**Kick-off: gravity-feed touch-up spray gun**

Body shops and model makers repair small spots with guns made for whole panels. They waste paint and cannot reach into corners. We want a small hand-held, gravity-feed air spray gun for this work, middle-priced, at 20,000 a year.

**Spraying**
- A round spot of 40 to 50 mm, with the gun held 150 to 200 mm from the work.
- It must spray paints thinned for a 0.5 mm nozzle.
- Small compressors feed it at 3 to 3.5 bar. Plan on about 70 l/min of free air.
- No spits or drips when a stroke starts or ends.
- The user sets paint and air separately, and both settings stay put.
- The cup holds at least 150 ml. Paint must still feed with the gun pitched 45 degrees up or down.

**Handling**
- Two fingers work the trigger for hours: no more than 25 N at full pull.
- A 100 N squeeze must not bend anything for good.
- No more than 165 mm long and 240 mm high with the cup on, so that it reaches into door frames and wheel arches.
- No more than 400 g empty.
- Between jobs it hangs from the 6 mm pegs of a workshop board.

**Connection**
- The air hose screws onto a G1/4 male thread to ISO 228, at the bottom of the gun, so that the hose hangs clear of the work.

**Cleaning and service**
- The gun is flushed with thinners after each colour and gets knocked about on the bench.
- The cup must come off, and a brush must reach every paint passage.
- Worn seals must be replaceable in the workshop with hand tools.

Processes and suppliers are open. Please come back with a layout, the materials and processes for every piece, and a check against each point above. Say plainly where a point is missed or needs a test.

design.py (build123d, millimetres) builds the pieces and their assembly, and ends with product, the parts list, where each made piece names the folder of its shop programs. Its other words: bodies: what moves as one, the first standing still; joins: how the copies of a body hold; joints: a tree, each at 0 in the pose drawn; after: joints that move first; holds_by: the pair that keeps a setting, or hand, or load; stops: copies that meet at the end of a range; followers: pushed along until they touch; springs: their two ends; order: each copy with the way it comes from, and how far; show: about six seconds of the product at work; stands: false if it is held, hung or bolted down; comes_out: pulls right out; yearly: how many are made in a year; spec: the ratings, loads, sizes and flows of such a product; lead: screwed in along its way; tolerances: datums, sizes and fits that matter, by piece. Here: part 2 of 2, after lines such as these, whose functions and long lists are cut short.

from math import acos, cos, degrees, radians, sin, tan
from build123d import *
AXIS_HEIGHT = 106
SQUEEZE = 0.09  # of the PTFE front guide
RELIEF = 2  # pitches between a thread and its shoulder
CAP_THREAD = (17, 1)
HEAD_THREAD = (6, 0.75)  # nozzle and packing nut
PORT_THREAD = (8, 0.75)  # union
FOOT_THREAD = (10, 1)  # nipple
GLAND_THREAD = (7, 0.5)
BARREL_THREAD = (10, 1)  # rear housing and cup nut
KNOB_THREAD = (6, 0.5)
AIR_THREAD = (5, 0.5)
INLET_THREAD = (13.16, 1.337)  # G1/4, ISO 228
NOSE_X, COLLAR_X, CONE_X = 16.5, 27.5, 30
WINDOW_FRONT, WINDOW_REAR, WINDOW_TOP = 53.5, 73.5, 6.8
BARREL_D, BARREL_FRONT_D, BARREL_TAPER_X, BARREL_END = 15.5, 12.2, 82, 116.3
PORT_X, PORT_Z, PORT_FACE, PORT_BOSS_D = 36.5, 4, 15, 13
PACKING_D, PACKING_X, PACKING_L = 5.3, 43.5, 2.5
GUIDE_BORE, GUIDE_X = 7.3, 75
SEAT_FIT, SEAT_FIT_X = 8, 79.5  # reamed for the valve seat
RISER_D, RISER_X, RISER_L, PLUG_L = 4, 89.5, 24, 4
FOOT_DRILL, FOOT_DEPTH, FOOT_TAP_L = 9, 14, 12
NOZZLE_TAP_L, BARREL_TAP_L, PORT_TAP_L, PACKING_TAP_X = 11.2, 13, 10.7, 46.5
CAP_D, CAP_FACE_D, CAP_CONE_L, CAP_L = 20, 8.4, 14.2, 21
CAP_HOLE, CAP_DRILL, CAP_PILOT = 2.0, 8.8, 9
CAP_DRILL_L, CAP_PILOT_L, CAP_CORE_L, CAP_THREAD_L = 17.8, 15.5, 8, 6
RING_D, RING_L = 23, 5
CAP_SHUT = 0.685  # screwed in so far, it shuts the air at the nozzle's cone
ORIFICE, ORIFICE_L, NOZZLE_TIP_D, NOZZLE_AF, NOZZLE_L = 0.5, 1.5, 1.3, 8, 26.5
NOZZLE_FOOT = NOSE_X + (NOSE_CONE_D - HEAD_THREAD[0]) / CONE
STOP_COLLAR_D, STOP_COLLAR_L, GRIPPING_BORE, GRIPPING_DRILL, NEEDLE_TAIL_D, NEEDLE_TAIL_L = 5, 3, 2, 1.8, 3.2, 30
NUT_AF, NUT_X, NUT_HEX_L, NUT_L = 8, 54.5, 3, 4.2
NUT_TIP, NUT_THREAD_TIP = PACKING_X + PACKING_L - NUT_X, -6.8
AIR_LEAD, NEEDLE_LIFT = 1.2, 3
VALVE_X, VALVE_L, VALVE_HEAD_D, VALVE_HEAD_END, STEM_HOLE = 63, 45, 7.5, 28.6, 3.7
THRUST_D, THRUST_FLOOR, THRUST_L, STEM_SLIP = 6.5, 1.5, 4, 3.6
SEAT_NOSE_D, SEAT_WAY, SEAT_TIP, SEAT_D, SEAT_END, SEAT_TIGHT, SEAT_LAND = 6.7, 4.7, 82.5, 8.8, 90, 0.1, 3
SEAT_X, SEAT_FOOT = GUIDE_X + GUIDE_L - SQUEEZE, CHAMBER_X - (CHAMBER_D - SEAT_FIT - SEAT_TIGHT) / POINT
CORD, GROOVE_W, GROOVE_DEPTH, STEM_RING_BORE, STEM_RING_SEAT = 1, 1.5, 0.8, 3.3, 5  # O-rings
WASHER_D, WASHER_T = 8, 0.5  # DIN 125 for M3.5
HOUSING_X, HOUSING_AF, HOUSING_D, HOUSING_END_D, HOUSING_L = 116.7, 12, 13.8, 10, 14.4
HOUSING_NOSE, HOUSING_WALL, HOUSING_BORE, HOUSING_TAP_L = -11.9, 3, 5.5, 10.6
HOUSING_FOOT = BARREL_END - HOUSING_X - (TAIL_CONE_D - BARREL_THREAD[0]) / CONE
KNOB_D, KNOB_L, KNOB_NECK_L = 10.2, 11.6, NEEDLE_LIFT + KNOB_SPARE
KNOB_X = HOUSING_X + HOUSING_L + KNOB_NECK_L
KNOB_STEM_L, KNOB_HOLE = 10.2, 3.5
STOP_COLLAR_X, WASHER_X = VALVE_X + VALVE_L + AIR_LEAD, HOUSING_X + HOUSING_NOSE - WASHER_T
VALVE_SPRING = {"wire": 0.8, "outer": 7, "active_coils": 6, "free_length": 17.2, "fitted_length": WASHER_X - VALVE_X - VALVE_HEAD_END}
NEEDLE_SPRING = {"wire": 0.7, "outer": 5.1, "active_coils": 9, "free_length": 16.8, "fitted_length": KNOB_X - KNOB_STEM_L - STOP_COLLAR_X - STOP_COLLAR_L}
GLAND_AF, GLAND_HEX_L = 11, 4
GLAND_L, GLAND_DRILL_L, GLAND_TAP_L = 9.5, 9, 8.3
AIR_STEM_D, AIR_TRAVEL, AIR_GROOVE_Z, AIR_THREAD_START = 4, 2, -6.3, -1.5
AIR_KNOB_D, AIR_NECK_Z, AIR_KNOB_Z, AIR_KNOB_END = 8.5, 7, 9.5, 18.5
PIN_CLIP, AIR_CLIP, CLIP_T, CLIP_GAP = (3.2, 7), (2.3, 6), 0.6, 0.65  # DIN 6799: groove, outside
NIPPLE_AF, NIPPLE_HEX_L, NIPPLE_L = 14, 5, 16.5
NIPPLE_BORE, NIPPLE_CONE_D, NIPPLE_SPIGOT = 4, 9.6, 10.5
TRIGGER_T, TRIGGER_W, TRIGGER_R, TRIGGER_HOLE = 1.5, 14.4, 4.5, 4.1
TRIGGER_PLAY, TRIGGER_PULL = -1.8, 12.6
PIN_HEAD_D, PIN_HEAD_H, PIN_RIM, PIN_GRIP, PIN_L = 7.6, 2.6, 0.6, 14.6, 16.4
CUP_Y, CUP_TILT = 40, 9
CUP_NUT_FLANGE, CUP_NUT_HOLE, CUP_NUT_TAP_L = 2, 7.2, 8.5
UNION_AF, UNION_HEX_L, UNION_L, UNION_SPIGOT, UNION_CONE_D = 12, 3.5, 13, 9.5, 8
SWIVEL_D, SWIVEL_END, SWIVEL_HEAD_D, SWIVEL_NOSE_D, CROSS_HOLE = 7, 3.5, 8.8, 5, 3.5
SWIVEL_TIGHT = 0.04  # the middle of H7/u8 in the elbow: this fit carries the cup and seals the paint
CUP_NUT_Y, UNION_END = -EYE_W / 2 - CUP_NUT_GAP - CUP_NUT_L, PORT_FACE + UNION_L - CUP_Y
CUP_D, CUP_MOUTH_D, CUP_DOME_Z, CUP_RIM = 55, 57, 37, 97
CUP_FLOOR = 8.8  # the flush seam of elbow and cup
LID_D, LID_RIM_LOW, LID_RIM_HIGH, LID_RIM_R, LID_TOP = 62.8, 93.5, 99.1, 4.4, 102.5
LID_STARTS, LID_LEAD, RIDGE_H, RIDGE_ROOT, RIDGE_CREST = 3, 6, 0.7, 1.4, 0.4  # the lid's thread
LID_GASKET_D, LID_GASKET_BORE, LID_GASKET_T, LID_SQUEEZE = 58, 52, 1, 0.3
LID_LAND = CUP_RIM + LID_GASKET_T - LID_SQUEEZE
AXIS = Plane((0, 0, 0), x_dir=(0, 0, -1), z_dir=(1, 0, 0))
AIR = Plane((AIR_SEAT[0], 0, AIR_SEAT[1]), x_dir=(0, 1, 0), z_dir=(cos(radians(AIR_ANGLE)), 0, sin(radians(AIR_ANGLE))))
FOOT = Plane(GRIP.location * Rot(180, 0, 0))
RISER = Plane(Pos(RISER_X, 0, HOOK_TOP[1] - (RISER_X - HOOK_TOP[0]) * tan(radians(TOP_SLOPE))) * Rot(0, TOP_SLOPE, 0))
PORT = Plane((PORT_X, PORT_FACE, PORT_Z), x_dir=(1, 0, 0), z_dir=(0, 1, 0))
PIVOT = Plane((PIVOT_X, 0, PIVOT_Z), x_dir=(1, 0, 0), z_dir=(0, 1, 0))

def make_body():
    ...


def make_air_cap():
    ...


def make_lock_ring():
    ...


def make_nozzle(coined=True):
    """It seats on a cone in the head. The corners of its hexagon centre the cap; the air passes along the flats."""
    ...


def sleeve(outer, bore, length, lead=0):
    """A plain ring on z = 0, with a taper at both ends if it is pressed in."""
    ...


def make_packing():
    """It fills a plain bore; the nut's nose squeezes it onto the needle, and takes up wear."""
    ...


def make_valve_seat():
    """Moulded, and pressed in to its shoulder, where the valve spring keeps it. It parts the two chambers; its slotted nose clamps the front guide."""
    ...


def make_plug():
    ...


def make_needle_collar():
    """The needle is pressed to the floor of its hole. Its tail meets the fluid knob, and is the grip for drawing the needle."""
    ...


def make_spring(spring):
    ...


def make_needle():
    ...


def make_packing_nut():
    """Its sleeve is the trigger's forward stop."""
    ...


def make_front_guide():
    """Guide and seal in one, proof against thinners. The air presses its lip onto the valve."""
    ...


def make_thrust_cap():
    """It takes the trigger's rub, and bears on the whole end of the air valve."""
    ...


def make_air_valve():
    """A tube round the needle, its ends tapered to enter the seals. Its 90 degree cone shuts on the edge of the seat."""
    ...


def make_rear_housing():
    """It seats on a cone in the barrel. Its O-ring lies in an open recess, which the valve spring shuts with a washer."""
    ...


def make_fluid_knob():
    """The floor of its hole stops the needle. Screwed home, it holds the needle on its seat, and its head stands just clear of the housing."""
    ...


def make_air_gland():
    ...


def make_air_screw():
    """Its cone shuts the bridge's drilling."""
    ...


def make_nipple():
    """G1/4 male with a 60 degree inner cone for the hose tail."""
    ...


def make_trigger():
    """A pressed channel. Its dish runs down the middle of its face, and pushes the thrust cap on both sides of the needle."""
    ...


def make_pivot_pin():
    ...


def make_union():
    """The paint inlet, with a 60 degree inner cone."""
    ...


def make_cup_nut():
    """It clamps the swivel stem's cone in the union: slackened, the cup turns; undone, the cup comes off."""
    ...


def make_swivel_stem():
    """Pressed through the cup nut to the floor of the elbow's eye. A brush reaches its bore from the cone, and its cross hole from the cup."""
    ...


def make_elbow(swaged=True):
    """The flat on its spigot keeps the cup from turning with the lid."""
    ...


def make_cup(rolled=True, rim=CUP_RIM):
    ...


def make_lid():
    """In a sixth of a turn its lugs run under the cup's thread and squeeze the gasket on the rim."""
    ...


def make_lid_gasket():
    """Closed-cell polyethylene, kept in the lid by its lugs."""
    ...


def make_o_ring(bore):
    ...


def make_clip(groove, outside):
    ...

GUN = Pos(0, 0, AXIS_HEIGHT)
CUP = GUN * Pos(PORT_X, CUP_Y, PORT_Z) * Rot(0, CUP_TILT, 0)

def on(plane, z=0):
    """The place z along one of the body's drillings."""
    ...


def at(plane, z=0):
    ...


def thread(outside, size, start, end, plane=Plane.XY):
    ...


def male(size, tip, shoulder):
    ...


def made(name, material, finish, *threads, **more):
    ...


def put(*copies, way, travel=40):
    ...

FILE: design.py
if __name__ == "__main__":
    assembly = Compound(children=[
        GUN * make_body(),  # Body-1
        on(AXIS) * make_air_cap(),  # Air cap-1
        on(AXIS, CAP_L) * make_lock_ring(),  # Lock ring-1
        on(AXIS) * make_nozzle(),  # Nozzle-1
        on(AXIS) * make_needle(),  # Needle-1
        on(AXIS, STOP_COLLAR_X) * make_needle_collar(),  # Needle collar-1
        on(AXIS, PACKING_X + PACKING_L) * Rot(180, 0, 0) * make_packing(),  # Packing-1
        on(AXIS, NUT_X) * Rot(0, 0, 10) * make_packing_nut(),  # Packing nut-1
        on(AXIS, GUIDE_X - SQUEEZE / 2) * make_front_guide(),  # Front guide-1
        on(AXIS) * make_valve_seat(),  # Valve seat-1
        on(AXIS, VALVE_X - THRUST_FLOOR) * make_thrust_cap(),  # Thrust cap-1
        on(AXIS, VALVE_X) * make_air_valve(),  # Air valve-1
        on(AXIS, VALVE_X + VALVE_HEAD_END) * make_spring(VALVE_SPRING),  # Valve spring-1
        on(AXIS, WASHER_X) * sleeve(WASHER_D, STEM_HOLE, WASHER_T),  # Spring seat washer-1
        on(AXIS, HOUSING_X + HOUSING_NOSE + GROOVE_W / 2) * make_o_ring(STEM_RING_BORE),  # Stem ring-1
        on(AXIS, HOUSING_X) * Rot(0, 0, 10) * make_rear_housing(),  # Rear housing-1
        on(AXIS, STOP_COLLAR_X + STOP_COLLAR_L) * make_spring(NEEDLE_SPRING),  # Needle spring-1
        on(AXIS, KNOB_X) * make_fluid_knob(),  # Fluid knob-1
        on(RISER, -PLUG_L - 0.1) * make_plug(),  # Plug-1
        on(AIR) * Rot(0, 0, 30) * make_air_gland(),  # Air gland-1
        on(AIR) * make_air_screw(),  # Air screw-1
        on(AIR, AIR_GROOVE_Z) * make_o_ring(AIR_STEM_D - 2 * GROOVE_DEPTH),  # Air screw ring-1
        on(AIR, -GLAND_L - CLIP_T) * make_clip(*AIR_CLIP),  # Air screw clip-1
        on(FOOT) * make_nipple(),  # Nipple-1
        GUN * Pos(PIVOT.origin) * make_trigger(),  # Trigger-1
        on(PIVOT, -TRIGGER_W / 2 - 0.05) * make_pivot_pin(),  # Pivot pin-1
        on(PIVOT, PIN_GRIP - TRIGGER_W / 2) * Rot(0, 0, 90) * make_clip(*PIN_CLIP),  # Clip-1
        on(PORT) * make_union(),  # Union-1
        on(PORT, CUP_Y - PORT_FACE + CUP_NUT_Y) * Rot(0, 0, 20) * make_cup_nut(),  # Cup nut-1
        CUP * Rot(-90, 0, 0) * make_swivel_stem(),  # Swivel stem-1
        CUP * make_elbow(),  # Elbow-1
        CUP * make_cup(),  # Cup-1
        CUP * Pos(0, 0, LID_LAND - LID_GASKET_T) * make_lid_gasket(),  # Lid gasket-1
        CUP * make_lid(),  # Lid-1
    ])

BRASS, FRONT, REAR, FAR, NEAR = "brass C360", (-1, 0, 0), (1, 0, 0), (0, 1, 0), (0, -1, 0)
CUP_UP = (sin(radians(CUP_TILT)), 0, cos(radians(CUP_TILT)))
LID_AT = list((CUP * Pos(0, 0, CUP_RIM)).position)
product = {
    "name": "Gravity-feed paint spray gun",
    "yearly": 20000,
    "pieces": dict([
        made("Body", "aluminium A380", "satin chrome", thread(True, CAP_THREAD, NOSE_X, COLLAR_X - RELIEF * CAP_THREAD[1], AXIS), thread(False, HEAD_THREAD, NOSE_X, NOSE_X + NOZZLE_TAP_L, AXIS),
             thread(False, HEAD_THREAD, WINDOW_FRONT, PACKING_TAP_X, AXIS), thread(False, BARREL_THREAD, BARREL_END, BARREL_END - BARREL_TAP_L, AXIS),
             thread(False, FOOT_THREAD, 0, -FOOT_TAP_L, FOOT), thread(False, GLAND_THREAD, 0, -PORT_TAP_L, AIR), thread(False, PORT_THREAD, 0, -PORT_TAP_L, PORT)),
        made("Air cap", BRASS, "chrome", thread(False, CAP_THREAD, CAP_L, CAP_L - CAP_THREAD_L)),
        made("Lock ring", BRASS, "chrome", thread(False, CAP_THREAD, 0, RING_L)),

        made("Nozzle", "stainless steel 304", "stainless steel", male(HEAD_THREAD, NOZZLE_L, NOZZLE_FOOT)),
        made("Needle", "stainless steel 303", "stainless steel"),
        made("Needle collar", BRASS, "brass"),
        made("Packing", "PTFE", "white plastic"),
        made("Packing nut", BRASS, "chrome", male(HEAD_THREAD, NUT_THREAD_TIP, 0)),
        made("Front guide", "PTFE", "black plastic"),
        made("Valve seat", "acetal (POM)", "white plastic"),
        made("Thrust cap", "stainless steel 303", "stainless steel"),
        made("Air valve", BRASS, "brass"),
        made("Valve spring", "stainless steel 304", "stainless steel"),
        made("Rear housing", BRASS, "chrome", male(BARREL_THREAD, HOUSING_NOSE, HOUSING_FOOT), thread(False, KNOB_THREAD, HOUSING_L, HOUSING_L - HOUSING_TAP_L)),
        made("Needle spring", "stainless steel 304", "stainless steel"),
        made("Fluid knob", BRASS, "chrome", thread(True, KNOB_THREAD, -KNOB_STEM_L, -KNOB_NECK_L)),
        made("Plug", BRASS, "satin chrome"),
        made("Air gland", BRASS, "chrome", male(GLAND_THREAD, -GLAND_L, 0), thread(False, AIR_THREAD, GLAND_HEX_L, GLAND_HEX_L - GLAND_TAP_L)),
        made("Air screw", BRASS, "chrome", thread(True, AIR_THREAD, AIR_THREAD_START, AIR_NECK_Z)),
        made("Nipple", BRASS, "chrome", male(FOOT_THREAD, -NIPPLE_SPIGOT, 0), male(INLET_THREAD, NIPPLE_L, NIPPLE_HEX_L)),
        made("Trigger", "steel DC01", "chrome"),
        made("Pivot pin", "cold-heading steel C10C", "chrome"),
        made("Union", BRASS, "chrome", male(PORT_THREAD, -UNION_SPIGOT, 0), male(BARREL_THREAD, UNION_L, UNION_HEX_L)),
        made("Cup nut", BRASS, "chrome", thread(False, BARREL_THREAD, 0, CUP_NUT_TAP_L)),
        made("Swivel stem", BRASS, "brass"),
        made("Elbow", "aluminium 6061-T4", "polished aluminium", set=True),
        made("Cup", "aluminium 3003-H14", "polished aluminium"),  # drawn from annealed sheet, which work-hardens to about H14
        made("Lid", "PP", "#d2d4d8 plastic"),
        made("Lid gasket", "foam", "white plastic"),
        ("Spring seat washer", {"bought": "washer DIN 125 3.7 x 8 x 0.5", "material": "stainless steel 304", "finish": "stainless steel", "grams": 0.15}),
        ("Stem ring", {"bought": "ORING 3.3x1", "material": "rubber FKM"}),
        ("Air screw ring", {"bought": "ORING 2.4x1", "material": "rubber FKM"}),
        ("Air screw clip", {"bought": "DIN6799 2.3", "material": "stainless spring steel 301", "finish": "stainless steel"}),
        ("Clip", {"bought": "DIN6799 3.2", "material": "stainless spring steel 301", "finish": "stainless steel"}),
    ]),
    "bodies": {"frame": ["Body-1"], "trigger": ["Trigger-1"], "valve": ["Air valve-1", "Thrust cap-1"], "needle": ["Needle-1", "Needle collar-1"], "fluid knob": ["Fluid knob-1"],
               "air screw": ["Air screw-1", "Air screw ring-1", "Air screw clip-1"], "cup nut": ["Cup nut-1"], "cup": ["Elbow-1", "Swivel stem-1", "Cup-1"],
               "lid": ["Lid-1", "Lid gasket-1"], "cap": ["Air cap-1"], "ring": ["Lock ring-1"]},
    "joins": [["Needle collar-1", "Needle-1", "press"], ["Plug-1", "Body-1", "press"], ["Valve seat-1", "Body-1", "press"], ["Swivel stem-1", "Elbow-1", "press"],
              ["Elbow-1", "Cup-1", "stake"], ["Air screw clip-1", "Air screw-1", "snap"], ["Clip-1", "Pivot pin-1", "snap"],
              ["Nipple-1", "Body-1", "glue"], ["Air gland-1", "Body-1", "glue"], ["Union-1", "Body-1", "glue"]],
    "joints": [
        # the valve spring returns the trigger, which then hangs free within its play
        {"name": "trigger", "type": "hinge", "on": "frame", "moves": "trigger", "at": at(PIVOT), "axis": NEAR, "range": [TRIGGER_PLAY, TRIGGER_PULL], "holds_by": "hand"},
        {"name": "air valve", "type": "slide", "on": "frame", "moves": "valve", "at": at(AXIS, SEAT_END), "axis": REAR, "range": [0, AIR_LEAD + NEEDLE_LIFT]},
        {"name": "needle", "type": "slide", "on": "frame", "moves": "needle", "at": at(AXIS, PACKING_X), "axis": REAR, "range": [0, NEEDLE_LIFT]},
        {"name": "fluid knob", "type": "screw", "on": "frame", "moves": "fluid knob", "at": at(AXIS, HOUSING_X + HOUSING_L), "axis": FRONT, "pitch": KNOB_THREAD[1],
         "range": [-360 * (HOUSING_X + HOUSING_L - KNOB_X + KNOB_STEM_L + 0.5) / KNOB_THREAD[1], 360 * NEEDLE_LIFT / KNOB_THREAD[1]], "comes_out": True, "holds_by": ["Needle spring-1", "Fluid knob-1"]},
        {"name": "air screw", "type": "screw", "on": "frame", "moves": "air screw", "at": at(AIR), "axis": list(-AIR.z_dir), "pitch": AIR_THREAD[1],
         "range": [0, 360 * AIR_TRAVEL / AIR_THREAD[1]], "holds_by": ["Air screw ring-1", "Air gland-1"]},
        {"name": "cup nut", "type": "screw", "on": "frame", "moves": "cup nut", "at": at(PORT, UNION_L), "axis": FAR, "pitch": BARREL_THREAD[1],
         "range": [0, 360 * (UNION_END - CUP_NUT_Y + 0.5) / BARREL_THREAD[1]], "comes_out": True, "holds_by": ["Cup nut-1", "Swivel stem-1"]},
        {"name": "swivel", "type": "hinge", "on": "cup nut", "moves": "cup", "at": list(CUP.position), "axis": FAR, "after": {"cup nut": 90}, "holds_by": ["Cup nut-1", "Swivel stem-1"]},
        {"name": "lid", "type": "screw", "on": "cup", "moves": "lid", "at": LID_AT, "axis": CUP_UP, "pitch": LID_LEAD,
         "range": [0, 360 * (CUP_RIM - LID_RIM_LOW + 0.5) / LID_LEAD], "comes_out": True, "holds_by": ["Lid gasket-1", "Cup-1"]},
        # the ring also screws off forward, once the cap is off
        {"name": "lock ring", "type": "screw", "on": "frame", "moves": "ring", "at": at(AXIS, CAP_L), "axis": REAR, "pitch": CAP_THREAD[1], "range": [0, 540], "holds_by": ["Lock ring-1", "Air cap-1"]},
        {"name": "cap", "type": "screw", "on": "frame", "moves": "cap", "at": at(AXIS, NOSE_X), "axis": FRONT, "pitch": CAP_THREAD[1], "comes_out": True,
         "range": [-360 * CAP_SHUT / CAP_THREAD[1], 360 * (CAP_L - NOSE_X + 0.5) / CAP_THREAD[1]], "after": {"lock ring": 360}, "holds_by": ["Lock ring-1", "Air cap-1"]},
    ],
    "followers": [{"joint": "air valve", "between": ["Thrust cap-1", "Trigger-1"], "toward": -1}, {"joint": "needle", "between": ["Needle collar-1", "Air valve-1"], "toward": -1}],
    "stops": [{"joint": "trigger", "at": TRIGGER_PLAY, "between": ["Trigger-1", "Packing nut-1"]},
              # the pull ends through thrust cap, valve and collar on the fluid knob, wherever that is set
              {"joint": "trigger", "at": TRIGGER_PULL, "between": ["Trigger-1", "Thrust cap-1"]},
              {"joint": "air valve", "at": 0, "between": ["Air valve-1", "Valve seat-1"]},
              {"joint": "needle", "at": 0, "between": ["Needle-1", "Nozzle-1"]}, {"joint": "needle", "at": NEEDLE_LIFT, "between": ["Needle collar-1", "Fluid knob-1"]},
              {"joint": "fluid knob", "at": 360 * NEEDLE_LIFT / KNOB_THREAD[1], "between": ["Fluid knob-1", "Needle collar-1"]},
              {"joint": "air screw", "at": 0, "between": ["Air screw clip-1", "Air gland-1"]}, {"joint": "air screw", "at": 360 * AIR_TRAVEL / AIR_THREAD[1], "between": ["Air screw-1", "Body-1"]},
              {"joint": "cap", "at": -360 * CAP_SHUT / CAP_THREAD[1], "between": ["Air cap-1", "Nozzle-1"]}, {"joint": "cup nut", "at": 0, "between": ["Swivel stem-1", "Union-1"]}],
    "springs": [{"copy": "Valve spring-1", "from": ["valve", at(AXIS, VALVE_X + VALVE_HEAD_END)], "to": ["frame", at(AXIS, WASHER_X)]},
                {"copy": "Needle spring-1", "from": ["needle", at(AXIS, STOP_COLLAR_X + STOP_COLLAR_L)], "to": ["fluid knob", at(AXIS, KNOB_X - KNOB_STEM_L)]}],
    "order": [
        {"put": ["Body-1"]}, put("Plug", way=RISER.z_dir), put("Nipple", way=FOOT.z_dir),
        put("Front guide", way=REAR, travel=50), put("Valve seat", way=REAR, travel=50),
        {"put": ["Packing-1"], "path": [[12, 0, 0], [0, -30, 0]]}, {"put": ["Packing nut-1"], "path": [[9, 0, 0], [0, -30, 0]]},
        put("Nozzle", way=FRONT), put("Air valve", way=REAR, travel=60), {"put": ["Thrust cap-1"], "path": [[-2.55, 0, 0], [0, -30, 0]]},
        put("Valve spring", way=REAR), put("Spring seat washer", way=REAR),
        {"group": "housing", "steps": [{"put": ["Rear housing-1"]}, put("Stem ring", way=FRONT)]}, put("@housing", way=REAR),
        put("Trigger", way=(0, 0, -1), travel=90), put("Pivot pin", way=NEAR), put("Clip", way=(0, 0, 1), travel=30),
        {"group": "needle", "steps": [{"put": ["Needle-1"]}, put("Needle collar", way=REAR)]}, put("@needle", way=REAR, travel=140), put("Needle spring", way=REAR), put("Fluid knob", way=REAR),
        {"group": "air control", "steps": [{"put": ["Air screw-1"]}, put("Air screw ring", way=-AIR.z_dir), put("Air gland", way=-AIR.z_dir), put("Air screw clip", way=NEAR)]}, put("@air control", way=AIR.z_dir),
        put("Lock ring", way=FRONT), put("Air cap", way=FRONT), put("Union", way=FAR),
        {"group": "cup", "steps": [{"put": ["Cup-1"]}, put("Elbow", way=[-v for v in CUP_UP]),
                                   {"group": "tail", "steps": [{"put": ["Swivel stem-1"]}, put("Cup nut", way=FAR)]}, put("@tail", way=NEAR)]}, put("@cup", way=FAR, travel=60),
        {"group": "lid", "steps": [{"put": ["Lid-1"]}, put("Lid gasket", way=[-v for v in CUP_UP])]}, {**put("@lid", way=CUP_UP, travel=6), "lead": LID_LEAD, "at": LID_AT},
    ],
    "show": [{"move": {"trigger": 3.5}, "seconds": 0.6}, {"move": {"trigger": TRIGGER_PULL}, "seconds": 0.8}, {"move": {"trigger": 0}, "seconds": 0.6},
             {"move": {"air screw": 360, "fluid knob": 360}, "seconds": 1}, {"move": {"cup nut": 90, "swivel": -90}, "seconds": 0.5}, {"move": {"swivel": -135}, "seconds": 0.7},
             {"move": {"cup nut": 0, "swivel": -45}, "seconds": 0.5}, {"move": {"trigger": 10}, "seconds": 0.8}, {"move": {"trigger": 0}, "seconds": 0.6}],
    "stands": False,
    # press fits that also seal: the seat between the two air chambers, and the stem in the elbow
    "tolerances": {"Valve seat": {"features": [{"at": [0, (SEAT_FIT + SEAT_TIGHT) / 2, SEAT_FOOT - SEAT_LAND / 2], "size": "js11"}]},
                   "Swivel stem": {"features": [{"at": [0, (SWIVEL_D + SWIVEL_TIGHT) / 2, 0], "size": "js8"}]}},
    "spec": {
        "size": [145, None, 215], "grams": 330, "mates": [["Nipple-1", "G1/4"]], "loads": [{"joint": "trigger", "newtons": 100}, {"in": "Body-1", "bar": 3.5}],
        "work": [{"drive": "trigger", "by": "finger", "out": "needle", "travel": NEEDLE_LIFT}],
        "flows": [{"of": "air", "bar": 3.5, "in": at(FOOT, NIPPLE_L - 2), "out": [2.2, 0, AXIS_HEIGHT + CAP_HOLE], "open": {"trigger": TRIGGER_PULL}, "shut": {"trigger": 0}},
                  {"of": "paint", "bar": 0.01, "in": list((CUP * Pos(0, 0, CUP_FLOOR)).position), "out": at(AXIS, 0.2), "open": {"trigger": TRIGGER_PULL}, "shut": {"trigger": 0}}],
    },
}
